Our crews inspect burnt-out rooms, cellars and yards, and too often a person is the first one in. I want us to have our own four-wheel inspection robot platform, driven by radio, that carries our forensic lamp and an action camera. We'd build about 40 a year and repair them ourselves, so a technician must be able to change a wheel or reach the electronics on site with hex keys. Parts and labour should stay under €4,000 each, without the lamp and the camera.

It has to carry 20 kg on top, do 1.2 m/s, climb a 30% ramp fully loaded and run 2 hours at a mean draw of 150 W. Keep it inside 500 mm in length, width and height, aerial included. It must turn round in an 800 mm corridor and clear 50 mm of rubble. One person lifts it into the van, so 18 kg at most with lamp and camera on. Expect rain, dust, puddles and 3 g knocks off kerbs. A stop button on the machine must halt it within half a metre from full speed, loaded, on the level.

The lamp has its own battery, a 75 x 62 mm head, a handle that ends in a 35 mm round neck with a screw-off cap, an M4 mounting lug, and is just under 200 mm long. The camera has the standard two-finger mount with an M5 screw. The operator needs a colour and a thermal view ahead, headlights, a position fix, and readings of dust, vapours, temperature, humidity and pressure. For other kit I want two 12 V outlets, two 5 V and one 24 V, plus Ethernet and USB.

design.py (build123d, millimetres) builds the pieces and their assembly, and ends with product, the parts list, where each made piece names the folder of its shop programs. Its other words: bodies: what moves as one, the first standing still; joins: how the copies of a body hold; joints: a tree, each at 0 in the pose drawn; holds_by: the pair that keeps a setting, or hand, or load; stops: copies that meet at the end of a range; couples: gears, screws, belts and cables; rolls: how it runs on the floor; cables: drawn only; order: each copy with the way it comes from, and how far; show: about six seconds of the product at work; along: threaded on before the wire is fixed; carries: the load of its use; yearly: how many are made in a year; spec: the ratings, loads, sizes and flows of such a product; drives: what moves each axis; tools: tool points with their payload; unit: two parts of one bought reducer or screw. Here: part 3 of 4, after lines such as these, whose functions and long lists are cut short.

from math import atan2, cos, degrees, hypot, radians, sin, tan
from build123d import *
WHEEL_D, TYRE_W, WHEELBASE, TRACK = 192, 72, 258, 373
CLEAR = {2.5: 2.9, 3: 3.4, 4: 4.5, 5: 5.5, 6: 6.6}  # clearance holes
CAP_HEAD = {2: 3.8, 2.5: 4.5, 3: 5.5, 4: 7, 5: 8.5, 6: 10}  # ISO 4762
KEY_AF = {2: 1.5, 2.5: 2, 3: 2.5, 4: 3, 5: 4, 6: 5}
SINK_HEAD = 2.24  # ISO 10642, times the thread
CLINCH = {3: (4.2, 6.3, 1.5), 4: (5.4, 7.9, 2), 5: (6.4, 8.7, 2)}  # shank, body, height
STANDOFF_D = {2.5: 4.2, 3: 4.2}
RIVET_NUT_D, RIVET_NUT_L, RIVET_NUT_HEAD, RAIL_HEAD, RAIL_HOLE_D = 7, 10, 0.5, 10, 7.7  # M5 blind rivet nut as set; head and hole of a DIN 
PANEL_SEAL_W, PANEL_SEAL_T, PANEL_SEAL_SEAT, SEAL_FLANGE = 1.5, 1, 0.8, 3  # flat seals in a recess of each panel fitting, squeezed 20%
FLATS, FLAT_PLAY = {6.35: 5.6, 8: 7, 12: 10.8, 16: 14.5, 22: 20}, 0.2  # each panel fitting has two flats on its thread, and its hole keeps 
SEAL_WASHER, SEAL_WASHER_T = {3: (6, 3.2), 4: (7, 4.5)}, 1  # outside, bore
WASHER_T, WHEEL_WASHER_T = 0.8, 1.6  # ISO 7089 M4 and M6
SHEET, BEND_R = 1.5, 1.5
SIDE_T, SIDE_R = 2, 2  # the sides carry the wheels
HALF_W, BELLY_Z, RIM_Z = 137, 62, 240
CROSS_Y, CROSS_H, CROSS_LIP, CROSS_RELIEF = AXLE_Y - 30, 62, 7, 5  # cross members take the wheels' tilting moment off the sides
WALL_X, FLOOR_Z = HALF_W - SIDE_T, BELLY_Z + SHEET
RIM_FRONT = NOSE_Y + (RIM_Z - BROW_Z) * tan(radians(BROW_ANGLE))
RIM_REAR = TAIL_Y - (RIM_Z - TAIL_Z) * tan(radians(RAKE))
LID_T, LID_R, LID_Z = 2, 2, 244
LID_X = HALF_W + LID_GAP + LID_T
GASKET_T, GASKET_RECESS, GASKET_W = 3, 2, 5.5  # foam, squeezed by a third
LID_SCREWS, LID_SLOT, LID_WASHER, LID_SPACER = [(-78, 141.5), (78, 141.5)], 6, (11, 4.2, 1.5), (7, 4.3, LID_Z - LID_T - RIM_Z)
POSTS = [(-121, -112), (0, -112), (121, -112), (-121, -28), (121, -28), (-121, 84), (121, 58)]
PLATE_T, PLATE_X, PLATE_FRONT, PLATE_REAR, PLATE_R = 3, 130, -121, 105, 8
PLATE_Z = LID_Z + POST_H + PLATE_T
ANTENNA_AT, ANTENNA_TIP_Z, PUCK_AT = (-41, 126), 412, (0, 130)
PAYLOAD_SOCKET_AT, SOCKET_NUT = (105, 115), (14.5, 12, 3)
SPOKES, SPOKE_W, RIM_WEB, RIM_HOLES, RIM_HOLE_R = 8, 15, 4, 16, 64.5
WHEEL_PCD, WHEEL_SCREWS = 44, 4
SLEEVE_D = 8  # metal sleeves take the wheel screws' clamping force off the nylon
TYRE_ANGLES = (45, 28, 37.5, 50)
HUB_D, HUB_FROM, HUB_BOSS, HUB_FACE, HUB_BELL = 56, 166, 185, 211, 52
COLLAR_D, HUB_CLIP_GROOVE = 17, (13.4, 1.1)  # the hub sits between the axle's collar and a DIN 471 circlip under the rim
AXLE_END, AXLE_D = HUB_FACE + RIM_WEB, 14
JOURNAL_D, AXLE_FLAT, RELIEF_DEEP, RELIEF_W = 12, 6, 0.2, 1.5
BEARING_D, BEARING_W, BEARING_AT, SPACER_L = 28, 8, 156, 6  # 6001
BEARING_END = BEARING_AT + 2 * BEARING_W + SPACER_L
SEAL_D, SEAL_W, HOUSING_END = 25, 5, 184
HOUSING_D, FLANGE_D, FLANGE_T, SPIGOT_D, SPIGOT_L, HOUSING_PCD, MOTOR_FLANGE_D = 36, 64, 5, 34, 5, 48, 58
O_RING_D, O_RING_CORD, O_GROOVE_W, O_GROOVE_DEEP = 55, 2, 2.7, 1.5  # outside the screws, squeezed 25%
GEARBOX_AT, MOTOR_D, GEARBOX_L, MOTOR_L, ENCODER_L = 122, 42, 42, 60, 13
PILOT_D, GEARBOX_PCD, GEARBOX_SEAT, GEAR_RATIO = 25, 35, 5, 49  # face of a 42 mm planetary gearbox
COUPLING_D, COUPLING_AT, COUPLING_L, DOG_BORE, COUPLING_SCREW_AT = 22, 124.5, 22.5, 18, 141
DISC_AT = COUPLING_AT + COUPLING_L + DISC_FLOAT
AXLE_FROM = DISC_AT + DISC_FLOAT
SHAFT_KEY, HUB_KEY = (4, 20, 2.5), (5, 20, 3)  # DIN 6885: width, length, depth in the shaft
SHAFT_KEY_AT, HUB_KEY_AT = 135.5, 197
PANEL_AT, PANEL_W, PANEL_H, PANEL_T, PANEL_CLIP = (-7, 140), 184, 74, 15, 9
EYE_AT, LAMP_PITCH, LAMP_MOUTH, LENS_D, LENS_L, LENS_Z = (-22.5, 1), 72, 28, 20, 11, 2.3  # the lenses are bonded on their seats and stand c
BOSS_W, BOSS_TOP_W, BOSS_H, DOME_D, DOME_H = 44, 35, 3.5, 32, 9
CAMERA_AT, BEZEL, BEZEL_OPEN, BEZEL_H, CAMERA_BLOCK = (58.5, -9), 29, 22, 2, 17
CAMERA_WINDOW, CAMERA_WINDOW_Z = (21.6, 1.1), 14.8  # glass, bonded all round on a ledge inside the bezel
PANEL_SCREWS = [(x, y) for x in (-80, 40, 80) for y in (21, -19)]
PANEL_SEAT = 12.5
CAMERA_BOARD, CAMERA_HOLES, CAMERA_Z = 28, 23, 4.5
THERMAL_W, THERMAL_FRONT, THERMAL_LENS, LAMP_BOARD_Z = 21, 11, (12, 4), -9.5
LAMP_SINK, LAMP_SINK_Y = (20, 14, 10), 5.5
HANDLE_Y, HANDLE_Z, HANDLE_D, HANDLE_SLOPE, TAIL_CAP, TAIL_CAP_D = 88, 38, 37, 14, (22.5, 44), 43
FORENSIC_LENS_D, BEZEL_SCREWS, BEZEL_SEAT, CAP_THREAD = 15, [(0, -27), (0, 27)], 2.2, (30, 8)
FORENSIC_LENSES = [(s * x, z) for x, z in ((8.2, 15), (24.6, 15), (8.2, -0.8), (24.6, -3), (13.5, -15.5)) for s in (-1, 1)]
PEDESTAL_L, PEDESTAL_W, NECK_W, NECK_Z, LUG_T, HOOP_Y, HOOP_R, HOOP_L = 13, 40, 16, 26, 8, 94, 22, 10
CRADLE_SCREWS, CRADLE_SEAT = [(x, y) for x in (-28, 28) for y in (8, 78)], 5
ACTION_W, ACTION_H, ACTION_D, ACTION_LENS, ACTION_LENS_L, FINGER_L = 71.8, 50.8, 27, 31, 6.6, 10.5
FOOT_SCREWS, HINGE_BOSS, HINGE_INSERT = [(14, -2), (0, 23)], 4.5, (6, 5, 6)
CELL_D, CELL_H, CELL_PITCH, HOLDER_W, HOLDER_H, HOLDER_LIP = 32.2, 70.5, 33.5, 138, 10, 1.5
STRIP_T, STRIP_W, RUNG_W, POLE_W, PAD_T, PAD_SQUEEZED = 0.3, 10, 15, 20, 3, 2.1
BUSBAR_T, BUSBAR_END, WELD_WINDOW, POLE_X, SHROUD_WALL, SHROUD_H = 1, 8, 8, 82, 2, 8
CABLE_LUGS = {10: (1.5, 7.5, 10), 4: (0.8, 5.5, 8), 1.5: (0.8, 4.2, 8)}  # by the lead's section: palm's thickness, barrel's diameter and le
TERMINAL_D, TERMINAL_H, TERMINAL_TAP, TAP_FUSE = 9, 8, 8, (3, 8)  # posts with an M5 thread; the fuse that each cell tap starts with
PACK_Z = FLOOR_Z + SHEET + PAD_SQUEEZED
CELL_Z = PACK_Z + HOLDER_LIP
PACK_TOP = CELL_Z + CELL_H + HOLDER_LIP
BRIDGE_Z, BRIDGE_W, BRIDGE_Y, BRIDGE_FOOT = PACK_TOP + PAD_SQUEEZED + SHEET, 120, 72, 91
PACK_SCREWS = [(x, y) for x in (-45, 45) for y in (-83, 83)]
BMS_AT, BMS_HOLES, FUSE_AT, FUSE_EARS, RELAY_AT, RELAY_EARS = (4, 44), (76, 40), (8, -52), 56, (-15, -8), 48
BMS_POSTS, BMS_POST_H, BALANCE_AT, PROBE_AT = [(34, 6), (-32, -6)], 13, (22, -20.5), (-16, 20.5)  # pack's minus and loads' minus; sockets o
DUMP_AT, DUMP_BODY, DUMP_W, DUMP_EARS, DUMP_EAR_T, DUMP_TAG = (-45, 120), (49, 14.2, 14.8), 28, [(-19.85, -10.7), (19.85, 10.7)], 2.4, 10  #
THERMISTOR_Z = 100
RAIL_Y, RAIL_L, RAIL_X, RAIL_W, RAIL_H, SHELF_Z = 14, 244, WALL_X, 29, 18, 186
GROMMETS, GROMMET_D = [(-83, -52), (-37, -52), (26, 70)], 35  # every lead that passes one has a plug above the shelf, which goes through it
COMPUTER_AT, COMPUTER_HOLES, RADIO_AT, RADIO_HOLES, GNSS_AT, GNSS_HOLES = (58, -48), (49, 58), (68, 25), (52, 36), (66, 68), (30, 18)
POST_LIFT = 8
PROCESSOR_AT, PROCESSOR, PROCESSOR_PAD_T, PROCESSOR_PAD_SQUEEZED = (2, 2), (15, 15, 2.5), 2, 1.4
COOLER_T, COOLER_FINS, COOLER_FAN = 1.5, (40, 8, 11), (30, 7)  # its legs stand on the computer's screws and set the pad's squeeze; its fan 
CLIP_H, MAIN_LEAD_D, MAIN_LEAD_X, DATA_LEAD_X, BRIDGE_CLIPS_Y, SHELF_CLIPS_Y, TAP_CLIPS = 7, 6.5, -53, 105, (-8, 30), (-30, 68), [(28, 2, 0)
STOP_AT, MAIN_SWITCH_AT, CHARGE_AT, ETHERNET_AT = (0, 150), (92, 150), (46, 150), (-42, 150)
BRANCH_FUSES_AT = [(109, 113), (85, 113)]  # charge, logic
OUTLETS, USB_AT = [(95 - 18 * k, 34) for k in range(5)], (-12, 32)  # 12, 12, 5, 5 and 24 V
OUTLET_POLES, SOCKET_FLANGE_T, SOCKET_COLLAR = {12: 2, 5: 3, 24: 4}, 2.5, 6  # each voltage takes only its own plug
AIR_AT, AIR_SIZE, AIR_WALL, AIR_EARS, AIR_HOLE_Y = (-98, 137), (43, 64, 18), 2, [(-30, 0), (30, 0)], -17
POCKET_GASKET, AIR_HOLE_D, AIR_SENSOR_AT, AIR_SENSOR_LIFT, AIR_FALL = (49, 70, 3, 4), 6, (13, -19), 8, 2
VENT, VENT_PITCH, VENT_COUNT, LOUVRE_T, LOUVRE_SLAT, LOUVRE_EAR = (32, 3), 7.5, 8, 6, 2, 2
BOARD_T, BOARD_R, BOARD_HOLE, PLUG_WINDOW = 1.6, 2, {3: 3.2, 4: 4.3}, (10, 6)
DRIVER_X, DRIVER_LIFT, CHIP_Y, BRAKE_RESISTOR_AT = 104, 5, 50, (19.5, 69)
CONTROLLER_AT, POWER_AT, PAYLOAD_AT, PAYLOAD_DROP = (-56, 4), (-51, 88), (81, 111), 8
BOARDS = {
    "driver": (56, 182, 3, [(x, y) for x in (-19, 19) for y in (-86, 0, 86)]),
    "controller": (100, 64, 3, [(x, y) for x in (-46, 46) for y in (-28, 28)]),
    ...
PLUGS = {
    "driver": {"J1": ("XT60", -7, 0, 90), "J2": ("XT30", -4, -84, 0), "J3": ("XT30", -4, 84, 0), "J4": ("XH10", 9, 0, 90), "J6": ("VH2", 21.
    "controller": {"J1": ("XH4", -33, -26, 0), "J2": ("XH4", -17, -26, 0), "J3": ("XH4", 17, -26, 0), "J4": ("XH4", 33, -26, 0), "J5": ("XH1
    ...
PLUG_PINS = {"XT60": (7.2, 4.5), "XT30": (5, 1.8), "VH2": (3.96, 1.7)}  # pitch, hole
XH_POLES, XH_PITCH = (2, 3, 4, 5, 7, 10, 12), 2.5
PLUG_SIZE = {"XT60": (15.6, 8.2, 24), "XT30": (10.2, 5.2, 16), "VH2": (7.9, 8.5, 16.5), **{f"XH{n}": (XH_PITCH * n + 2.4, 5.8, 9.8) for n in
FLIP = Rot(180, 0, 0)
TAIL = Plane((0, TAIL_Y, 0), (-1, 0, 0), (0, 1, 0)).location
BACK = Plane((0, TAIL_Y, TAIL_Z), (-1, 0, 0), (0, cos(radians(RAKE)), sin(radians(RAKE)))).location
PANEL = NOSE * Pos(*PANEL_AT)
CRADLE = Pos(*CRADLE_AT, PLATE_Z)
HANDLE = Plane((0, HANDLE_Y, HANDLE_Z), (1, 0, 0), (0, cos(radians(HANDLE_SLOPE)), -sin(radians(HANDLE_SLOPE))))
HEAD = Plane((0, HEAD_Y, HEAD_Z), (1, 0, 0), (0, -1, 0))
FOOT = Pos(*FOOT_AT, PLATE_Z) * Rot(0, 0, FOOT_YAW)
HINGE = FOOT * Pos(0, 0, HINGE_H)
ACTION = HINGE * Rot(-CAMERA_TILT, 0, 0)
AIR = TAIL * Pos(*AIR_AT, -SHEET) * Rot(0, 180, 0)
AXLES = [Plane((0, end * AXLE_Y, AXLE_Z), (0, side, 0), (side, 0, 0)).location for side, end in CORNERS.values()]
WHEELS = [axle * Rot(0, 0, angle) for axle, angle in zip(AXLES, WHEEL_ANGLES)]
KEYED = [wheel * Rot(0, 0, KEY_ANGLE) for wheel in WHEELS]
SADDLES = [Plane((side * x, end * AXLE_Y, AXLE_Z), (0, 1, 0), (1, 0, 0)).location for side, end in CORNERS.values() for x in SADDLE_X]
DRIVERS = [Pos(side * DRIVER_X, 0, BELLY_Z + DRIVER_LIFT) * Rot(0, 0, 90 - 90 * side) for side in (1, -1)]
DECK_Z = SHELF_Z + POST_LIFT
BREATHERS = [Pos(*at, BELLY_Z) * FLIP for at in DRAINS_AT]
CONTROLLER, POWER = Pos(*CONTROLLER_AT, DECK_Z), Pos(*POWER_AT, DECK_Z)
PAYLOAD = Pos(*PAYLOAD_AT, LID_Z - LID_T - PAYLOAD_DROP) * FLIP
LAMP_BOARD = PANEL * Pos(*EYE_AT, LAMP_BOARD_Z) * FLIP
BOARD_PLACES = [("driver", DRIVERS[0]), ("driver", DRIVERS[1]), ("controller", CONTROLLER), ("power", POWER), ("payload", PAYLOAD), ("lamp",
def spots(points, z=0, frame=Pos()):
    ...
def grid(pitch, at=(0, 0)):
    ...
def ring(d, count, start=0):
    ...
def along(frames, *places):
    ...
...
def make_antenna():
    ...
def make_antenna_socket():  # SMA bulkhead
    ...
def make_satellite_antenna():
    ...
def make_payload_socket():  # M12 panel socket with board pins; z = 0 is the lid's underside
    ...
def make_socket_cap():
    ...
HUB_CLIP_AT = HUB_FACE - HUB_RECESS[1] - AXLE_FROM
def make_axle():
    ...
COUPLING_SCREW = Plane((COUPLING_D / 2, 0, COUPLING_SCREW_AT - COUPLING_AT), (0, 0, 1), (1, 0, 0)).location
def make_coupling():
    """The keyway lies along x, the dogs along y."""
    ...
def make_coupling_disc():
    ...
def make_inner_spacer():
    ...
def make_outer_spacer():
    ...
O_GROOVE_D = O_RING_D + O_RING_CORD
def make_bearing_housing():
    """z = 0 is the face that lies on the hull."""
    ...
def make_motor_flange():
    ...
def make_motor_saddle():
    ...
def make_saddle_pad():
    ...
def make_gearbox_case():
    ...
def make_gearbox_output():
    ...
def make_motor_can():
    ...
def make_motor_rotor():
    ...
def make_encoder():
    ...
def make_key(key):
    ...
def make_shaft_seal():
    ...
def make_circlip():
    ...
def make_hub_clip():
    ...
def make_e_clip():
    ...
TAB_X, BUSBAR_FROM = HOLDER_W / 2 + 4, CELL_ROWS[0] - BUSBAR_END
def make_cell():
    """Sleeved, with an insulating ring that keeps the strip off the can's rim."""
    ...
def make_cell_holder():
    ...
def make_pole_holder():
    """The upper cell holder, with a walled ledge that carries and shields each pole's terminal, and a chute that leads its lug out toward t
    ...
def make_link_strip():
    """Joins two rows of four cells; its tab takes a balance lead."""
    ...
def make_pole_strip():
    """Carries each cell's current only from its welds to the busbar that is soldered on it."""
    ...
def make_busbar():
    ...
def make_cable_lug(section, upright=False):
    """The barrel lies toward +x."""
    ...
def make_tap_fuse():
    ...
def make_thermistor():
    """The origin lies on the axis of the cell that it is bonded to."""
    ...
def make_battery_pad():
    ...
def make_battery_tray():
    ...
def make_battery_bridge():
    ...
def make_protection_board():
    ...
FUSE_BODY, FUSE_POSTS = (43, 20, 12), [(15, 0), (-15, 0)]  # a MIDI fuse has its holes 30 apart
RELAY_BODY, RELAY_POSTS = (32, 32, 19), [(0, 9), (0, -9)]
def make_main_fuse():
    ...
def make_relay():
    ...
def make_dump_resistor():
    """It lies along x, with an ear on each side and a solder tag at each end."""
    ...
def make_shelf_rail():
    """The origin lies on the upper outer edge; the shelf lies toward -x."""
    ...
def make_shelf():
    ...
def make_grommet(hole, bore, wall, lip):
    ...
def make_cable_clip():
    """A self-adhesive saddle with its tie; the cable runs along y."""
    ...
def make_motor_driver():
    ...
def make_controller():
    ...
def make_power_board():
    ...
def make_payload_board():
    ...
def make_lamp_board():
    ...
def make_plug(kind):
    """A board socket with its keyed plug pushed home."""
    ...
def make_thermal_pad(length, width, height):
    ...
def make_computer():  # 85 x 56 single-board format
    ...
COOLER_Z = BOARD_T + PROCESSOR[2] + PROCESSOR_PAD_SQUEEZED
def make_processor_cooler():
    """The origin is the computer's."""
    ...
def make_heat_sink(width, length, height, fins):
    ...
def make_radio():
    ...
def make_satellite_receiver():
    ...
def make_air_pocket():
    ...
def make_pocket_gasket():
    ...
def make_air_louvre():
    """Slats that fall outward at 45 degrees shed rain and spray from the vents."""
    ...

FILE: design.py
def make_dust_sensor():
    with BuildPart() as sensor:
        Box(41, 41, 12, align=DOWN)
        with Locations((8, 8, -12)):
            Cylinder(9, 1.5, align=UP, mode=Mode.SUBTRACT)
    return sensor.part


def make_air_sensor():
    with BuildPart() as sensor:
        Box(16, 16, BOARD_T, align=DOWN)
        Cylinder(4, BOARD_T + 3, align=DOWN)  # membrane cap
    return sensor.part


def make_stop_button():  # 22 mm panel hole
    with BuildPart() as button:
        revolve(turned([(0, -36), (9.5, -36), (9.5, 0), (14, 0), (14, 4), (8, 5), (8, 11), (16, 12), (16, 17), (11, 21), (0, 22)]), Axis.Z)
        extrude(flatted(Plane.XY, 22), -12)
        revolve(seal_recess(22), Axis.Z, mode=Mode.SUBTRACT)
    return button.part


SWITCH_BODY, SWITCH_COLLAR, SWITCH_STUD_L = (38, 38, 24), 2, 9
SWITCH_STUDS = [Pos(x, 6, -SWITCH_BODY[2] - SWITCH_COLLAR) * FLIP for x in (11, -11)]  # from the battery, to the loads


def make_main_switch():  # 22 mm panel hole; z = 0 is the panel's inside
    with BuildPart() as switch:
        Box(*SWITCH_BODY, align=DOWN)
        with Locations(*SWITCH_STUDS):
            Cylinder(TERMINAL_D / 2, SWITCH_COLLAR, align=DOWN)
            Cylinder(5 / 2, SWITCH_STUD_L, align=UP)  # M5
        extrude(flatted(Plane.XY, 22), SHEET + 8)
        Cylinder(9, SHEET + 12, align=UP)
        Box(17, 5, SHEET + 22, align=UP)
        revolve(seal_recess(22).rotate(Axis.X, 180), Axis.Z, mode=Mode.SUBTRACT)
    return switch.part


FUSE_HOLDER_L = 27


def make_fuse_holder():  # for a 5 x 20 fuse, 12 mm panel hole
    with BuildPart() as holder:
        revolve(turned([(0, -FUSE_HOLDER_L), (5, -FUSE_HOLDER_L), (5, 0), (6 + SEAL_FLANGE, 0), (6 + SEAL_FLANGE, 2.5), (6, 2.5), (6, 8), (5, 9), (0, 9)]), Axis.Z)
        extrude(flatted(Plane.XY, 12), -9)
        revolve(seal_recess(12), Axis.Z, mode=Mode.SUBTRACT)
        with Locations((0, 0, 9)):
            Box(12, 1.2, 1.5, align=DOWN, mode=Mode.SUBTRACT)
    return holder.part


SOCKET_FRONT = SOCKET_FLANGE_T + SOCKET_COLLAR

def panel_socket(thread, length, mouth=None, poles=0):
    """Sealed, with a threaded collar for its plug or its cap; it has a rectangular mouth, or sunk contacts and a keyway."""
    with BuildPart() as socket:
        Cylinder(thread / 2 + SEAL_FLANGE, SOCKET_FLANGE_T, align=UP)
        Cylinder(thread / 2, SOCKET_FRONT, align=UP)
        extrude(flatted(Plane.XY, thread), -9)
        Cylinder(FLATS[thread] / 2 - 0.5, length, align=DOWN)
        revolve(seal_recess(thread), Axis.Z, mode=Mode.SUBTRACT)
        with BuildSketch(Plane.XY.offset(SOCKET_FRONT)):
            if mouth:
                Rectangle(*mouth)
            else:
                with PolarLocations(0.2 * thread, poles):
                    Circle(0.07 * thread)
                with PolarLocations(0.36 * thread, 1, 180 / poles):
                    Rectangle(0.1 * thread, 0.14 * thread)
        extrude(amount=-SOCKET_COLLAR, mode=Mode.SUBTRACT)
    return socket.part


def make_screw_cap(thread):
    r, top = thread / 2, SOCKET_COLLAR + 2
    with BuildPart() as cap:
        revolve(turned([(r, 0), (r + 2, 0), (r + 2, top - 1), (r + 1, top), (0, top), (0, SOCKET_COLLAR + 0.5), (r, SOCKET_COLLAR + 0.5)]), Axis.Z)
    return cap.part


def make_panel_seal(d):
    with BuildPart() as seal:
        with Locations((0, 0, PANEL_SEAL_SEAT)):
            Cylinder(d / 2 + PANEL_SEAL_W, PANEL_SEAL_T, align=DOWN)
            Cylinder(d / 2, PANEL_SEAL_T, align=DOWN, mode=Mode.SUBTRACT)
    return seal.part


# ---------------------------------------------------------------- Standard parts


def make_cap_screw(d, length, head=None, height=None):
    head, height = head or CAP_HEAD[d], height or d
    with BuildPart() as screw:
        revolve(turned([(0, -length), (0.4 * d, -length), (d / 2, 0.1 * d - length), (d / 2, 0), (head / 2, 0), (head / 2, height - 0.1 * d), (head / 2 - 0.1 * d, height), (0, height)]), Axis.Z)
        with BuildSketch(Plane.XY.offset(height)):
            RegularPolygon(KEY_AF[d] / 2, 6, major_radius=False)
        extrude(amount=-0.55 * height, mode=Mode.SUBTRACT)
    return screw.part


def make_button_screw(d, length):
    with BuildPart() as screw:
        revolve(turned([(0, -length), (0.4 * d, -length), (d / 2, 0.1 * d - length), (d / 2, 0), (0.95 * d, 0), (0.95 * d, 0.08 * d), (0.75 * d, 0.35 * d), (0.39 * d, 0.55 * d), (0, 0.55 * d)]), Axis.Z)
        with BuildSketch(Plane.XY.offset(0.55 * d)):
            RegularPolygon(0.32 * d, 6, major_radius=False)
        extrude(amount=-0.33 * d, mode=Mode.SUBTRACT)
    return screw.part


def make_sunk_screw(d, length, head=None):
    head = head or SINK_HEAD * d
    with BuildPart() as screw:
        revolve(turned([(0, -length), (0.4 * d, -length), (d / 2, 0.1 * d - length), (d / 2, (d - head) / 2), (head / 2, 0), (0, 0)]), Axis.Z)
        with BuildSketch():
            RegularPolygon(0.32 * d, 6, major_radius=False)
        extrude(amount=-0.4 * d, mode=Mode.SUBTRACT)
    return screw.part


def make_set_screw(d, length):
    with BuildPart() as screw:
        Cylinder(d / 2, length, align=DOWN)
        chamfer(screw.edges().sort_by(Axis.Z)[0], 0.12 * d)
        with BuildSketch():
            RegularPolygon(d / 4, 6, major_radius=False)
        extrude(amount=-0.375 * length, mode=Mode.SUBTRACT)
    return screw.part


def make_tapping_screw(d, length):
    with BuildPart() as screw:
        revolve(turned([(0, -length), (0.1 * d, -length), (d / 2, 0.8 * d - length), (d / 2, 0), (0.95 * d, 0), (0.95 * d, 0.48 * d), (0.62 * d, 0.83 * d), (0, 0.83 * d)]), Axis.Z)
    return screw.part


def make_ring(outer, bore, length):
    """Washers, sleeves, standoffs, inserts and bearing rings."""
    with BuildPart() as part:
        with BuildSketch():
            Circle(outer / 2)
            Circle(bore / 2, mode=Mode.SUBTRACT)
        extrude(amount=length)
    return part.part


def make_nut(d, flats, height):
    with BuildPart() as nut:
        with BuildSketch():
            RegularPolygon(flats / 2, 6, major_radius=False)
            Circle(d / 2, mode=Mode.SUBTRACT)
        extrude(amount=height)
    return nut.part


def make_clinch_nut(d):
    shank, body, height = CLINCH[d]
    with BuildPart() as nut:
        revolve(turned([(d / 2, -0.9), (shank / 2, -0.9), (shank / 2, 0), (body / 2, 0), (body / 2, height), (d / 2, height)]), Axis.Z)
    return nut.part


def make_rivet_nut():
    """As set, with its fold behind the wall; z = 0 is the wall's outside. The lid's skirt rides over the bevelled head and is drawn onto it."""
    r = RIVET_NUT_D / 2
    with BuildPart() as nut:
        revolve(turned([(2.7, RIVET_NUT_HEAD), (r + 0.2, RIVET_NUT_HEAD), (r + 0.6, 0.1), (r + 0.6, 0), (r, 0), (r, -SIDE_T), (r + 0.7, -SIDE_T), (r + 0.7, -SIDE_T - 1.4), (r, -SIDE_T - 1.4), (r, -RIVET_NUT_L),
                        (2.5, -RIVET_NUT_L), (2.5, -4), (2.7, -4)]), Axis.Z)
    return nut.part


def make_stud(d, length):
    with BuildPart() as stud:
        Cylinder(d / 2, length, align=UP)
    return stud.part


def make_o_ring():
    with BuildPart() as o_ring:
        Torus(O_GROOVE_D / 2, O_RING_CORD / 2)
    return o_ring.part


# ---------------------------------------------------------------- Assembly


def plugs(kind):
    return [frame * Pos(x, y, BOARD_T) * Rot(0, 0, turn) for name, frame in BOARD_PLACES for k, x, y, turn in PLUGS[name].values() if k == kind]


def board_screws(name, frames):
    return along(frames, *spots(BOARDS[name][3], BOARD_T))


LAMP_FACE = CRADLE * HEAD.location
LUG = CRADLE * Plane((0, 0, NECK_Z), (1, 0, 0), (0, -1, 0)).location
BMS = Pos(*BMS_AT, BRIDGE_Z - SHEET + 6)
COMPUTER, RADIO, GNSS = Pos(*COMPUTER_AT, DECK_Z), Pos(*RADIO_AT, DECK_Z), Pos(*GNSS_AT, DECK_Z)
GEARMOTORS = along(AXLES, GEARBOX_AT)
SET_SCREW_L = 8
SET_SCREW_TIPS = (AXLE_D / 2 - HUB_KEY[2] + HUB_KEY[0], AXLE_D / 2 - 1)  # on the key and on the flat
COUPLING_SCREW_PROUD = JOURNAL_D / 2 - SHAFT_KEY[2] + SHAFT_KEY[0] + 4 - COUPLING_D / 2  # M4x4, on the key
STRIP_LOW, STRIP_HIGH = CELL_Z - STRIP_T / 2, CELL_Z + CELL_H + STRIP_T / 2
LINK_STRIPS = [Pos(0, -CELL_PITCH, STRIP_LOW), Pos(0, CELL_PITCH, STRIP_LOW) * FLIP, Pos(0, 0, STRIP_HIGH) * Rot(0, 180, 0)]
AIR_FLOOR = AIR_SIZE[2] - AIR_WALL
THERMISTOR = Pos(CELL_ROWS[1], CELL_ROWS[-1], THERMISTOR_Z)
BRANCH_FUSES = spots(BRANCH_FUSES_AT, 0, TAIL)
HOUSING_HOLES = along(AXLES, *spots(ring(HOUSING_PCD, 4, 45), HALF_W + FLANGE_T))
WHEEL_HOLES = along(WHEELS, *spots(ring(WHEEL_PCD, WHEEL_SCREWS), HUB_FACE))
CLIPS = ([Pos(MAIN_LEAD_X, y, BRIDGE_Z) for y in BRIDGE_CLIPS_Y] + [Pos(x, y, BRIDGE_Z) * Rot(0, 0, turn) for x, y, turn in TAP_CLIPS]
         + [Pos(DATA_LEAD_X, y, SHELF_Z + SHEET) for y in SHELF_CLIPS_Y])
BUSBARS = [Pos(0, y, STRIP_HIGH + STRIP_T / 2) for y in (CELL_ROWS[0], CELL_ROWS[-1])]
POLES = along(BUSBARS, Pos(POLE_X, 0, BUSBAR_T))
MAIN_SWITCH, ETHERNET, CHARGE, USB = TAIL * Pos(*MAIN_SWITCH_AT, -SHEET), TAIL * Pos(*ETHERNET_AT), TAIL * Pos(*CHARGE_AT), BACK * Pos(*USB_AT)
OUTLET_PLACES, PAYLOAD_SOCKET, ANTENNA_SOCKET = spots(OUTLETS, 0, BACK), Pos(*PAYLOAD_SOCKET_AT, LID_Z - LID_T), Pos(*ANTENNA_AT, LID_Z - LID_T)
FUSE, RELAY = Pos(*FUSE_AT, BRIDGE_Z), Pos(*RELAY_AT, BRIDGE_Z)
TAP_FUSES = [BUSBARS[0] * Pos(HOLDER_W / 2 - 3, POLE_W / 2 - 2, BUSBAR_T)] + [Pos(0, 0, STRIP_T / 2) * Pos((strip * Pos(TAB_X - 1.8, CELL_PITCH / 2)).position) for strip in LINK_STRIPS]
FUSE_FACES, RELAY_FACES = spots(FUSE_POSTS, FUSE_BODY[2] + TERMINAL_H, FUSE), spots(RELAY_POSTS, RELAY_BODY[2] + TERMINAL_H, RELAY)
BMS_FACES, SWITCH_FACES = spots(BMS_POSTS, BOARD_T + BMS_POST_H, BMS), along([MAIN_SWITCH], *SWITCH_STUDS)
TERMINALS = {  # the face, and the crimp terminals that its screw or nut holds, from the bottom up, as (lead's section, turn)
    "plus pole": (POLES[0], [(10, -90)]), "minus pole": (POLES[1], [(10, 90)]),
    "fuse in": (FUSE_FACES[0], [(10, -90)]), "fuse out": (FUSE_FACES[1], [(10, 180)]),
    "pack minus": (BMS_FACES[0], [(10, 90)]), "load minus": (BMS_FACES[1], [(4, -15), (4, 200), (1.5, 40), (1.5, 110)]),
    "relay in": (RELAY_FACES[0], [(10, 180)]), "relay out": (RELAY_FACES[1], [(4, 0), (4, 180)]),
    "switch in": (SWITCH_FACES[0], [(10, -90), (1.5, 90)]), "switch out": (SWITCH_FACES[1], [(10, -90), (1.5, 90)]),
}
UPRIGHT = ["switch in", "switch out"]  # their lugs are bent, and point forward over the motor


def on_terminal(name, layer=None):
    """The place of a crimp terminal; without a layer, of the screw or nut."""
    face, lugs = TERMINALS[name]
    return face * Pos(0, 0, sum(CABLE_LUGS[section][0] for section, _ in lugs[:layer])) * Rot(0, 0, 0 if layer is None else lugs[layer][1])


def lug_places(section, names=TERMINALS):
    return [on_terminal(name, layer) for name in names for layer, (size, _) in enumerate(TERMINALS[name][1]) if size == section]


if __name__ == "__main__":
    tyre, rim, hub, axle, coupling = make_tyre(), make_rim(), make_hub(), make_axle(), make_coupling()
    disc, coupling_screw, hub_clip, saddle_pad, cross_member = make_coupling_disc(), make_set_screw(4, 4), make_hub_clip(), make_saddle_pad(), make_cross_member()
    housing, motor_flange, saddle, inner_spacer, outer_spacer = make_bearing_housing(), make_motor_flange(), make_motor_saddle(), make_inner_spacer(), make_outer_spacer()
    gearbox_case, gearbox_output, motor_can, motor_rotor, encoder = make_gearbox_case(), make_gearbox_output(), make_motor_can(), make_motor_rotor(), make_encoder()
    inner_ring, outer_ring, seal, o_ring = make_ring(17.1, JOURNAL_D, BEARING_W), make_ring(BEARING_D, 17.2, BEARING_W), make_shaft_seal(), make_o_ring()
    circlip, e_clip, shaft_key, hub_key = make_circlip(), make_e_clip(), make_key(SHAFT_KEY), make_key(HUB_KEY)
    cell, link_strip, pole_strip, busbar, tap_fuse, pad = make_cell(), make_link_strip(), make_pole_strip(), make_busbar(), make_tap_fuse(), make_battery_pad()
    cable_lug, bent_lug, dump_resistor, breather, breather_nut = {section: make_cable_lug(section) for section in CABLE_LUGS}, make_cable_lug(10, True), make_dump_resistor(), make_breather(), make_breather_nut()
    small_pad = make_thermal_pad(14, 12, DRIVER_LIFT - SHEET + 0.5)
    lid_spacer, lid_washer, lid_screw, terminal_nut = make_ring(*LID_SPACER), make_ring(*LID_WASHER), make_button_screw(4, 12), make_nut(5, 8, 6.2)
    post, rail, grommet, driver = make_post(), make_shelf_rail(), make_grommet(GROMMET_D, GROMMET_D - 5, SHEET, 2), make_motor_driver()
    thermal_pad, rivet_nut, rail_screw = make_thermal_pad(40, 24, DRIVER_LIFT - SHEET + 0.5), make_rivet_nut(), make_sunk_screw(5, 8, RAIL_HEAD)
    outlet = {volts: panel_socket(8, 13, poles=poles) for volts, poles in OUTLET_POLES.items()}
    panel_seal, screw_cap = {d: make_panel_seal(d) for d in (6.35, 8, 12, 16, 22)}, {d: make_screw_cap(d) for d in (8, 16, 22)}
    headlamp_lens, forensic_lens, bezel_screw, air_sensor = make_headlamp_lens(), make_forensic_lens(), make_cap_screw(2, 20), make_air_sensor()
    plug = {kind: make_plug(kind) for kind in PLUG_SIZE}
    cap = {size: make_cap_screw(*size) for size in ((2.5, 12), (3, 6), (3, 10), (3, 20), (4, 8), (4, 10), (4, 12), (4, 16), (4, 20), (5, 6), (5, 8), (5, 12), (6, 16))}
    sunk_m3, sunk_m4, set_screw = make_sunk_screw(3, 6), make_sunk_screw(4, 10), make_set_screw(5, SET_SCREW_L)
    camera_screw, lamp_board_screw = make_tapping_screw(2.2, 6.5), make_tapping_screw(2.9, 9.5)
    clinch = {d: make_clinch_nut(d) for d in CLINCH}
    standoff = {size: make_ring(STANDOFF_D[size[0]], *size) for size in ((2.5, POST_LIFT), (3, DRIVER_LIFT), (3, 6), (3, POST_LIFT))}
    short_stud, long_stud, lock_nut, outlet_nut = make_stud(4, 10), make_stud(4, 12), make_nut(4, 7, 5), make_nut(8, 13, 4)
    nut_22, nut_16, nut_12, fuse_holder, clip, lamp_sink = make_nut(22, 27, 4), make_nut(16, 19, 3), make_nut(12, 15, 3), make_fuse_holder(), make_cable_clip(), make_heat_sink(*LAMP_SINK, 6)
    wheel_washer, washer, wheel_sleeve = make_ring(12, 6.4, WHEEL_WASHER_T), make_ring(9, 4.3, WASHER_T), make_ring(SLEEVE_D, CLEAR[6], RIM_WEB)
    seal_washer = {d: make_ring(*size, SEAL_WASHER_T) for d, size in SEAL_WASHER.items()}
    insert_m3, spacer = make_ring(4, 3, -5), make_ring(8, 4.3, PAYLOAD_DROP)

    assembly = Compound(children=[
        Pos() * make_hull_band(),  # Hull band-1
        Pos() * make_left_side(),  # Left side-1
        Pos() * make_right_side(),  # Right side-1
        *[Rot(0, 0, angle) * Pos(0, CROSS_Y, FLOOR_Z) * cross_member for angle in (180, 0)],  # Cross member
        *[place * clinch[3] for place in behind(TAB_SCREWS, LID_T + SHEET) + behind(spots(PANEL_SCREWS, 0, PANEL))],  # Nose nut
        *[place * rivet_nut for place in SKIRT_HOLES],  # Skirt nut
        *[place * clinch[4] for place in behind(spots(LID_SCREWS, RIM_Z))],  # Lid nut
        *[place * clinch[3] for place in behind(DUMP_SCREWS, 0)],  # Resistor nut
        *[place * standoff[3, DRIVER_LIFT] for place in DRIVER_HOLES],  # Driver standoff
        *[place * clinch[4] for place in behind(spots(PACK_SCREWS, FLOOR_Z))],  # Pack nut
        *[place * long_stud for place in spots(BRIDGE_STUDS, BRIDGE_Z - SHEET)],  # Battery stud
        *[place * gearbox_case for place in GEARMOTORS],  # Gearbox case
        *[place * gearbox_output for place in along(KEYED, GEARBOX_AT)],  # Gearbox output
        *[place * motor_can for place in GEARMOTORS],  # Motor stator
        *[place * motor_rotor for place in GEARMOTORS],  # Motor rotor
        *[place * encoder for place in GEARMOTORS],  # Motor encoder
        *[place * motor_flange for place in GEARMOTORS],  # Motor flange
        *[place * cap[4, 12] for place in along(GEARMOTORS, *spots(ring(GEARBOX_PCD, 4), GEARBOX_SEAT))],  # Gearbox screw
        *[place * saddle for place in SADDLES],  # Motor saddle
        *[place * saddle_pad for place in SADDLES],  # Saddle pad
        *[place * seal_washer[4] for place in behind(SADDLE_HOLES, 0) + HOUSING_HOLES + spots(PAYLOAD_HOLES, LID_Z)],  # Large sealing washer
        *[place * cap[4, 10] for place in behind(SADDLE_HOLES, SEAL_WASHER_T)],  # Saddle screw
        *[place * shaft_key for place in along(KEYED, Pos(JOURNAL_D / 2 - SHAFT_KEY[2], 0, SHAFT_KEY_AT))],  # Shaft key
        *[place * coupling for place in along(KEYED, COUPLING_AT)],  # Coupling
        *[place * coupling_screw for place in along(KEYED, Pos(0, 0, COUPLING_AT) * COUPLING_SCREW * Pos(0, 0, COUPLING_SCREW_PROUD))],  # Coupling screw
        *[place * disc for place in along(KEYED, DISC_AT)],  # Coupling disc
        *[place * axle for place in along(KEYED, AXLE_FROM)],  # Axle
        *[place * inner_ring for place in along(AXLES, BEARING_AT, BEARING_END - BEARING_W)],  # Bearing inner ring
        *[place * outer_ring for place in along(AXLES, BEARING_AT, BEARING_END - BEARING_W)],  # Bearing outer ring
        *[place * inner_spacer for place in along(AXLES, BEARING_AT + BEARING_W)],  # Inner spacer
        *[place * outer_spacer for place in along(AXLES, BEARING_AT + BEARING_W)],  # Outer spacer
        *[place * e_clip for place in along(AXLES, BEARING_AT - 1.1)],  # E-clip
        *[place * circlip for place in along(AXLES, BEARING_AT - 1.2)],  # Circlip
        *[place * housing for place in along(AXLES, HALF_W)],  # Bearing housing
        *[place * seal for place in along(AXLES, HOUSING_END - SEAL_W)],  # Shaft seal
        *[place * o_ring for place in along(AXLES, HALF_W + O_GROOVE_DEEP / 2)],  # Housing O-ring
        *[place * cap[4, 16] for place in along(HOUSING_HOLES, SEAL_WASHER_T)],  # Housing screw
        *[place * hub_key for place in along(KEYED, Pos(AXLE_D / 2 - HUB_KEY[2], 0, HUB_KEY_AT))],  # Hub key
        *[place * hub for place in along(KEYED, HUB_FROM)],  # Hub
        *[place * hub_clip for place in along(KEYED, Rot(0, 0, 180) * Pos(0, 0, AXLE_FROM + HUB_CLIP_AT + HUB_CLIP_GROOVE[1] - 1))],  # Hub circlip
        *[place * set_screw for place in along(along(KEYED, HUB_FROM), *[at * Pos(0, 0, r + SET_SCREW_L - HUB_D / 2) for at, r in zip(SET_SCREWS, SET_SCREW_TIPS)])],  # Set screw
        *[place * rim for place in along(WHEELS, HUB_FACE)],  # Rim
        *[frame * Rot(0, 0, angle) * Pos(0, 0, TRACK / 2) * tyre for frame, angle in zip(AXLES, TYRE_ANGLES)],  # Tyre
        *[place * wheel_sleeve for place in WHEEL_HOLES],  # Wheel sleeve
        *[place * wheel_washer for place in along(WHEEL_HOLES, RIM_WEB)],  # Wheel washer
        *[place * cap[6, 16] for place in along(WHEEL_HOLES, RIM_WEB + WHEEL_WASHER_T)],  # Wheel screw
        *[place * thermal_pad for place in along(DRIVERS, *spots([(0, -CHIP_Y), (0, CHIP_Y)], SHEET - DRIVER_LIFT))],  # Thermal pad
        *[place * small_pad for place in along(DRIVERS, *spots([(BRAKE_RESISTOR_AT[0], end * BRAKE_RESISTOR_AT[1]) for end in (-1, 1)], SHEET - DRIVER_LIFT))],  # Small thermal pad
        *[place * driver for place in DRIVERS],  # Motor driver
        *[place * cap[3, 6] for place in board_screws("driver", DRIVERS)],  # Driver screw
        *[place * dump_resistor for place in DUMP_RESISTORS],  # Chopper resistor
        *[place * cap[3, 6] for place in along(DUMP_SCREWS, SIDE_T + DUMP_EAR_T)],  # Resistor screw
        Pos(0, 0, FLOOR_Z) * make_battery_tray(),  # Battery tray-1
        *[Pos(0, 0, z) * pad for z in (FLOOR_Z + SHEET, BRIDGE_Z - SHEET - PAD_T)],  # Battery pad
        Pos(0, 0, PACK_Z) * make_cell_holder(),  # Cell holder-1
        Pos(0, 0, PACK_TOP) * FLIP * make_pole_holder(),  # Pole holder-1
        *[Pos(x, y, CELL_Z + CELL_H / 2) * Rot(180 * (row % 2), 0, 0) * cell for row, y in enumerate(CELL_ROWS) for x in CELL_ROWS],  # Cell
        *[place * link_strip for place in LINK_STRIPS],  # Link strip
        *[Pos(0, y, STRIP_HIGH) * pole_strip for y in (CELL_ROWS[0], CELL_ROWS[-1])],  # Pole strip
        *[place * busbar for place in BUSBARS],  # Busbar
        *[place * clinch[5] for place in behind(POLES, BUSBAR_T)],  # Pole nut
        *[place * tap_fuse for place in TAP_FUSES],  # Tap fuse
        *[place * cable_lug[10] for place in lug_places(10, [name for name in TERMINALS if name not in UPRIGHT])],  # Cable lug
        *[place * bent_lug for place in lug_places(10, UPRIGHT)],  # Bent cable lug
        *[place * cable_lug[4] for place in lug_places(4)],  # Large ring terminal
        *[place * cable_lug[1.5] for place in lug_places(1.5)],  # Small ring terminal
        *[on_terminal(name) * cap[5, 6] for name in list(TERMINALS)[:2]],  # Pole screw
        *[on_terminal(name) * cap[5, 8] for name in list(TERMINALS)[2:-2]],  # Terminal screw
        *[on_terminal(name) * terminal_nut for name in UPRIGHT],  # Terminal nut
        THERMISTOR * make_thermistor(),  # Pack thermistor-1
        Pos(0, 0, BRIDGE_Z) * make_battery_bridge(),  # Battery bridge-1
        *[place * cap[4, 8] for place in spots(PACK_SCREWS, FLOOR_Z + 2 * SHEET)],  # Pack screw
        *[place * lock_nut for place in spots(BRIDGE_STUDS, BRIDGE_Z + 3)],  # Battery nut
        *[place * standoff[3, 6] for place in spots(grid(BMS_HOLES), -6, BMS)],  # Bridge standoff
        BMS * make_protection_board(),  # Protection board-1
        *[place * cap[3, 6] for place in spots(grid(BMS_HOLES), BOARD_T, BMS)],  # Bridge screw
        FUSE * make_main_fuse(),  # Main fuse-1
        RELAY * make_relay(),  # Drive relay-1
        *[place * clip for place in CLIPS],  # Cable clip
        *[place * fuse_holder for place in BRANCH_FUSES],  # Branch fuse
        *[place * nut_12 for place in behind(BRANCH_FUSES)],  # Fuse holder nut
        *[place * breather for place in BREATHERS],  # Breather
        *[place * breather_nut for place in behind(BREATHERS)],  # Breather nut
        TAIL * Pos(*STOP_AT) * make_stop_button(),  # Stop button-1
        MAIN_SWITCH * make_main_switch(),  # Main switch-1
        ETHERNET * panel_socket(22, 26, (12, 11)),  # Ethernet socket-1
        *[place * nut_22 for place in behind(spots([STOP_AT, ETHERNET_AT], 0, TAIL)) + [TAIL * Pos(*MAIN_SWITCH_AT)]],  # Large panel nut
        CHARGE * panel_socket(16, 18, poles=2),  # Charge socket-1
        USB * panel_socket(16, 14, (12, 5)),  # USB socket-1
        *[place * nut_16 for place in behind([CHARGE, USB])],  # Small panel nut
        *[place * outlet[12] for place in OUTLET_PLACES[:2]],  # Payload outlet 12 V
        *[place * outlet[5] for place in OUTLET_PLACES[2:4]],  # Payload outlet 5 V
        OUTLET_PLACES[4] * outlet[24],  # Payload outlet 24 V-1
        *[place * outlet_nut for place in behind(OUTLET_PLACES)],  # Outlet nut
        *[place * panel_seal[8] for place in OUTLET_PLACES],  # Panel seal M8
        *[place * panel_seal[12] for place in (*BRANCH_FUSES, *BREATHERS, PAYLOAD_SOCKET * FLIP, Pos(*PUCK_AT, LID_Z))],  # Panel seal M12
        *[place * panel_seal[16] for place in (CHARGE, USB)],  # Panel seal M16
        *[place * panel_seal[22] for place in (TAIL * Pos(*STOP_AT), ETHERNET, MAIN_SWITCH * FLIP)],  # Panel seal M22
        *[place * screw_cap[8] for place in along(OUTLET_PLACES, SOCKET_FLANGE_T)],  # Screw cap M8
        *[place * screw_cap[16] for place in along([CHARGE, USB], SOCKET_FLANGE_T)],  # Screw cap M16
        ETHERNET * Pos(0, 0, SOCKET_FLANGE_T) * screw_cap[22],  # Screw cap M22-1
        AIR * make_air_pocket(),  # Air pocket-1
        TAIL * Pos(*AIR_AT) * make_air_louvre(),  # Air louvre-1
        *[place * insert_m3 for place in behind(spots(AIR_EARS, 0, AIR), 0)],  # Pocket insert
        AIR * Pos(0, 0, GASKET_RECESS - GASKET_T) * make_pocket_gasket(),  # Pocket gasket-1
        AIR * Pos(0, AIR_HOLE_Y, AIR_FLOOR) * make_grommet(AIR_HOLE_D, 3, AIR_WALL, 1),  # Pocket grommet-1
        *[place * seal_washer[3] for place in behind(spots(AIR_EARS, 0, AIR), SHEET + LOUVRE_EAR) + spots(PANEL_SCREWS, PANEL_SEAT, PANEL)],  # Small sealing washer
        *[place * cap[3, 10] for place in behind(spots(AIR_EARS, 0, AIR), SHEET + LOUVRE_EAR + SEAL_WASHER_T)],  # Pocket screw
        AIR * Pos(0, 10.5, AIR_FLOOR) * make_dust_sensor(),  # Dust sensor-1
        AIR * Pos(-AIR_SENSOR_AT[0], AIR_SENSOR_AT[1], AIR_FLOOR - AIR_SENSOR_LIFT) * air_sensor,  # Gas sensor-1
        AIR * Pos(*AIR_SENSOR_AT, AIR_FLOOR - AIR_SENSOR_LIFT) * air_sensor,  # Climate sensor-1
        PANEL * make_front_panel(),  # Front panel-1
        PANEL * make_panel_gasket(),  # Panel gasket-1
        *[place * cap[3, 20] for place in spots(PANEL_SCREWS, PANEL_SEAT + SEAL_WASHER_T, PANEL)],  # Panel screw

        *[place * headlamp_lens for place in spots(HEADLAMPS, LENS_Z, PANEL)],  # Headlamp lens
        PANEL * Pos(*EYE_AT, PANEL_T + BOSS_H) * make_dome(),  # Infrared dome-1
        PANEL * Pos(*EYE_AT, DOME_SEAT_Z - GASKET_RECESS) * make_dome_gasket(),  # Dome gasket-1
        PANEL * Pos(*EYE_AT, THERMAL_FRONT + GASKET_RECESS - GASKET_T) * make_thermal_gasket(),  # Thermal camera gasket-1
        PANEL * Pos(*EYE_AT, THERMAL_FRONT) * make_thermal_camera(),  # Thermal camera-1
        LAMP_BOARD * make_lamp_board(),  # Lamp board-1
        *[LAMP_BOARD * Pos(side * LAMP_PITCH / 2, LAMP_SINK_Y, BOARD_T) * lamp_sink for side in (1, -1)],  # Lamp heat sink
        *[place * lamp_board_screw for place in board_screws("lamp", [LAMP_BOARD])],  # Lamp board screw
        PANEL * Pos(*CAMERA_AT, CAMERA_Z) * make_camera_gasket(),  # Camera gasket-1
        PANEL * Pos(*CAMERA_AT, CAMERA_Z) * make_colour_camera(),  # Colour camera-1
        PANEL * Pos(*CAMERA_AT, PANEL_T - 5) * make_camera_lens(),  # Camera lens-1
        PANEL * Pos(*CAMERA_AT, CAMERA_WINDOW_Z) * make_camera_window(),  # Camera window-1
        *[place * camera_screw for place in behind(spots(grid((CAMERA_HOLES, CAMERA_HOLES), CAMERA_AT), CAMERA_Z, PANEL), 1.2)],  # Camera screw
        *[Pos(side * RAIL_X, RAIL_Y, SHELF_Z) * Rot(0, 0, 90 - 90 * side) * rail for side in (1, -1)],  # Shelf rail
        *[place * rail_screw for place in RAIL_HOLES],  # Rail screw
        *[place * clinch[5] for place in behind(RAIL_HOLES, SIDE_T + SHEET)],  # Wall nut
        *[place * clinch[4] for place in behind(spots(SHELF_HOLES, SHELF_Z))],  # Rail nut
        Pos(0, 0, SHELF_Z) * make_shelf(),  # Shelf-1
        *[place * cap[4, 8] for place in spots(SHELF_HOLES, SHELF_Z + SHEET)],  # Shelf screw
        *[place * grommet for place in spots(GROMMETS, SHELF_Z)],  # Grommet
        *[place * standoff[3, POST_LIFT] for place in spots(DECK_HOLES, SHELF_Z)],  # Shelf standoff
        *[place * cap[3, 6] for place in spots(DECK_HOLES, DECK_Z + BOARD_T)],  # Board screw
        *[place * standoff[2.5, POST_LIFT] for place in spots(grid(COMPUTER_HOLES), -POST_LIFT, COMPUTER)],  # Computer standoff
        *[place * cap[2.5, 12] for place in spots(grid(COMPUTER_HOLES), COOLER_Z + COOLER_T, COMPUTER)],  # Computer screw
        CONTROLLER * make_controller(),  # Controller-1
        POWER * make_power_board(),  # Power board-1
        COMPUTER * make_computer(),  # Computer-1
        COMPUTER * Pos(*PROCESSOR_AT, BOARD_T + PROCESSOR[2]) * make_thermal_pad(*PROCESSOR[:2], PROCESSOR_PAD_T),  # Processor pad-1
        COMPUTER * make_processor_cooler(),  # Processor cooler-1
        RADIO * make_radio(),  # Radio-1
        GNSS * make_satellite_receiver(),  # Satellite receiver-1
        *[place * plug["XT60"] for place in plugs("XT60")],  # XT60 plug
        *[place * plug["XT30"] for place in plugs("XT30")],  # XT30 plug
        *[place * plug["VH2"] for place in plugs("VH2")],  # VH2 plug
        *[place * plug["XH2"] for place in plugs("XH2")],  # XH2 plug
        *[place * plug["XH3"] for place in plugs("XH3")],  # XH3 plug
        *[place * plug["XH4"] for place in plugs("XH4")],  # XH4 plug
        *[place * plug["XH5"] for place in plugs("XH5")],  # XH5 plug
        *[place * plug["XH7"] for place in plugs("XH7")],  # XH7 plug
        *[place * plug["XH10"] for place in plugs("XH10")],  # XH10 plug
        *[place * plug["XH12"] for place in plugs("XH12")],  # XH12 plug
        Pos() * make_lid(),  # Lid-1
        Pos(0, (RIM_FRONT + RIM_REAR) / 2, LID_Z - LID_T - GASKET_T) * make_lid_gasket(),  # Lid gasket-1
        *[place * sunk_m3 for place in TAB_SCREWS],  # Tab screw
        *[place * cap[5, 12] for place in along(SKIRT_HOLES, LID_X - HALF_W)],  # Skirt screw
        *[place * lid_spacer for place in spots(LID_SCREWS, RIM_Z)],  # Lid spacer
        *[place * lid_washer for place in spots(LID_SCREWS, LID_Z)],  # Lid washer
        *[place * lid_screw for place in spots(LID_SCREWS, LID_Z + LID_WASHER[2])],  # Lid screw
        *[place * short_stud for place in spots(POSTS, LID_Z - LID_T)],  # Post stud
        *[place * post for place in spots(POSTS, LID_Z)],  # Post
        PAYLOAD * make_payload_board(),  # Payload board-1
        *[place * spacer for place in spots(PAYLOAD_HOLES, LID_Z - LID_T - PAYLOAD_DROP)],  # Payload spacer
        *[place * cap[4, 20] for place in spots(PAYLOAD_HOLES, LID_Z + SEAL_WASHER_T)],  # Payload screw
        *[place * lock_nut for place in board_screws("payload", [PAYLOAD])],  # Payload nut
        PAYLOAD_SOCKET * make_payload_socket(),  # Payload socket-1
        Pos(*PAYLOAD_SOCKET_AT, LID_Z) * make_ring(*SOCKET_NUT),  # Socket nut-1
        Pos(*PAYLOAD_SOCKET_AT, LID_Z + SOCKET_NUT[2]) * make_socket_cap(),  # Socket cap-1
        ANTENNA_SOCKET * make_antenna_socket(),  # Antenna socket-1
        ANTENNA_SOCKET * FLIP * panel_seal[6.35],  # Antenna seal-1
        Pos(*ANTENNA_AT, LID_Z) * make_nut(6.35, 8, 3),  # Antenna nut-1
        Pos(*ANTENNA_AT, LID_Z + 3) * make_antenna(),  # Antenna-1
        Pos(*PUCK_AT, LID_Z) * make_satellite_antenna(),  # Satellite antenna-1
        Pos(*PUCK_AT, LID_Z - LID_T) * FLIP * make_nut(12, 18, 6),  # Satellite antenna nut-1
        Pos(0, 0, PLATE_Z - PLATE_T) * make_payload_plate(),  # Payload plate-1
        *[place * clinch[4] for place in behind(PLATE_NUTS, PLATE_T)],  # Plate nut
        *[place * sunk_m4 for place in spots(POSTS, PLATE_Z)],  # Plate screw
        CRADLE * make_lamp_cradle(),  # Lamp cradle-1
        LUG * make_ring(5, 4, -8),  # Cradle insert-1
        *[place * washer for place in spots(CRADLE_SCREWS, CRADLE_SEAT, CRADLE) + spots(FOOT_SCREWS, FOOT_T, FOOT)],  # Mount washer
        *[place * cap[4, 12] for place in spots(CRADLE_SCREWS, CRADLE_SEAT + WASHER_T, CRADLE)],  # Cradle screw
        LUG * Pos(0, 0, LUG_T) * make_button_screw(4, 16),  # Lamp screw-1
        CRADLE * make_lamp_body(),  # Forensic lamp-1
        LAMP_FACE * make_lamp_bezel(),  # Lamp bezel-1
        LAMP_FACE * make_lens_carrier(),  # Lens carrier-1
        *[place * forensic_lens for place in spots(FORENSIC_LENSES, -11, LAMP_FACE)],  # Lamp lens
        *[place * bezel_screw for place in spots(BEZEL_SCREWS, -BEZEL_SEAT, LAMP_FACE)],  # Bezel screw
        CRADLE * HANDLE.location * Pos(0, 0, TAIL_CAP[0]) * make_tail_cap(),  # Lamp tail cap-1
        FOOT * make_camera_foot(),  # Camera foot-1
        *[place * cap[4, 10] for place in spots(FOOT_SCREWS, FOOT_T + WASHER_T, FOOT)],  # Foot screw
        ACTION * make_action_camera(),  # Action camera-1
        ACTION * ACTION_FACE.location * Pos(*ACTION_LENS_AT, ACTION_LENS_L - 1) * make_lens_cover(),  # Lens cover-1
        ACTION * ACTION_FACE.location * Pos(*ACTION_SCREEN_AT) * make_action_screen(),  # Front screen-1
        HINGE * Plane((PRONG_X, 0, 0), (0, 1, 0), (1, 0, 0)).location * make_thumbscrew(),  # Thumbscrew-1
        FOOT * HINGE_NUT * make_ring(*HINGE_INSERT[:2], -HINGE_INSERT[2]),  # Hinge nut-1
    ])


# ---------------------------------------------------------------- Harness


def lead(d, colour, *points):
    """A cable along a polyline whose corners are bent at 3.3 diameters."""
    points = [Vector(p) for p in points]
    ways = [(b - a).normalized() for a, b in zip(points, points[1:])]
    stations = [(points[0], ways[0])]
    for corner, before, after in zip(points[1:], ways, ways[1:]):
        setback = 3.3 * d * tan(radians(before.get_angle(after)) / 2)
        stations += [(corner - before * setback, before), (corner + after * setback, after)]
    stations.append((points[-1], ways[-1]))
    stations = [s for s, last in zip(stations, [None, *stations]) if not last or (s[0] - last[0]).length > 0.5]
    return {"d": d, "finish": f"{colour} rubber", "through": [["hull", [round(v, 2) for v in at], [round(v, 3) for v in way]] for at, way in stations]}


def point(frame, x=0, y=0, z=0):
    return (frame * Pos(x, y, z)).position


def plug_top(name, frame, ref, pin=None):
    """Where the lead of that pin leaves a plug; without a pin, its middle."""
    kind, x, y, turn = PLUGS[name][ref]
    pitch, poles = (PLUG_PINS[kind][0], 2) if kind in PLUG_PINS else (XH_PITCH, int(kind[2:]))
    return point(frame * Pos(x, y, BOARD_T) * Rot(0, 0, turn), (pin - (poles + 1) / 2) * pitch if pin else 0, 0, PLUG_SIZE[kind][2])


def rise(start, z):
    """From a terminal straight up or down to the height z."""
    return [start, Vector(start.X, start.Y, z)]


def land(end, z):
    return rise(end, z)[::-1]


def through_shelf(grommet, dx, dy, top, low):
    x, y = GROMMETS[grommet]
    return [(x + dx, y + dy, top), (x + dx, y + dy, low)]
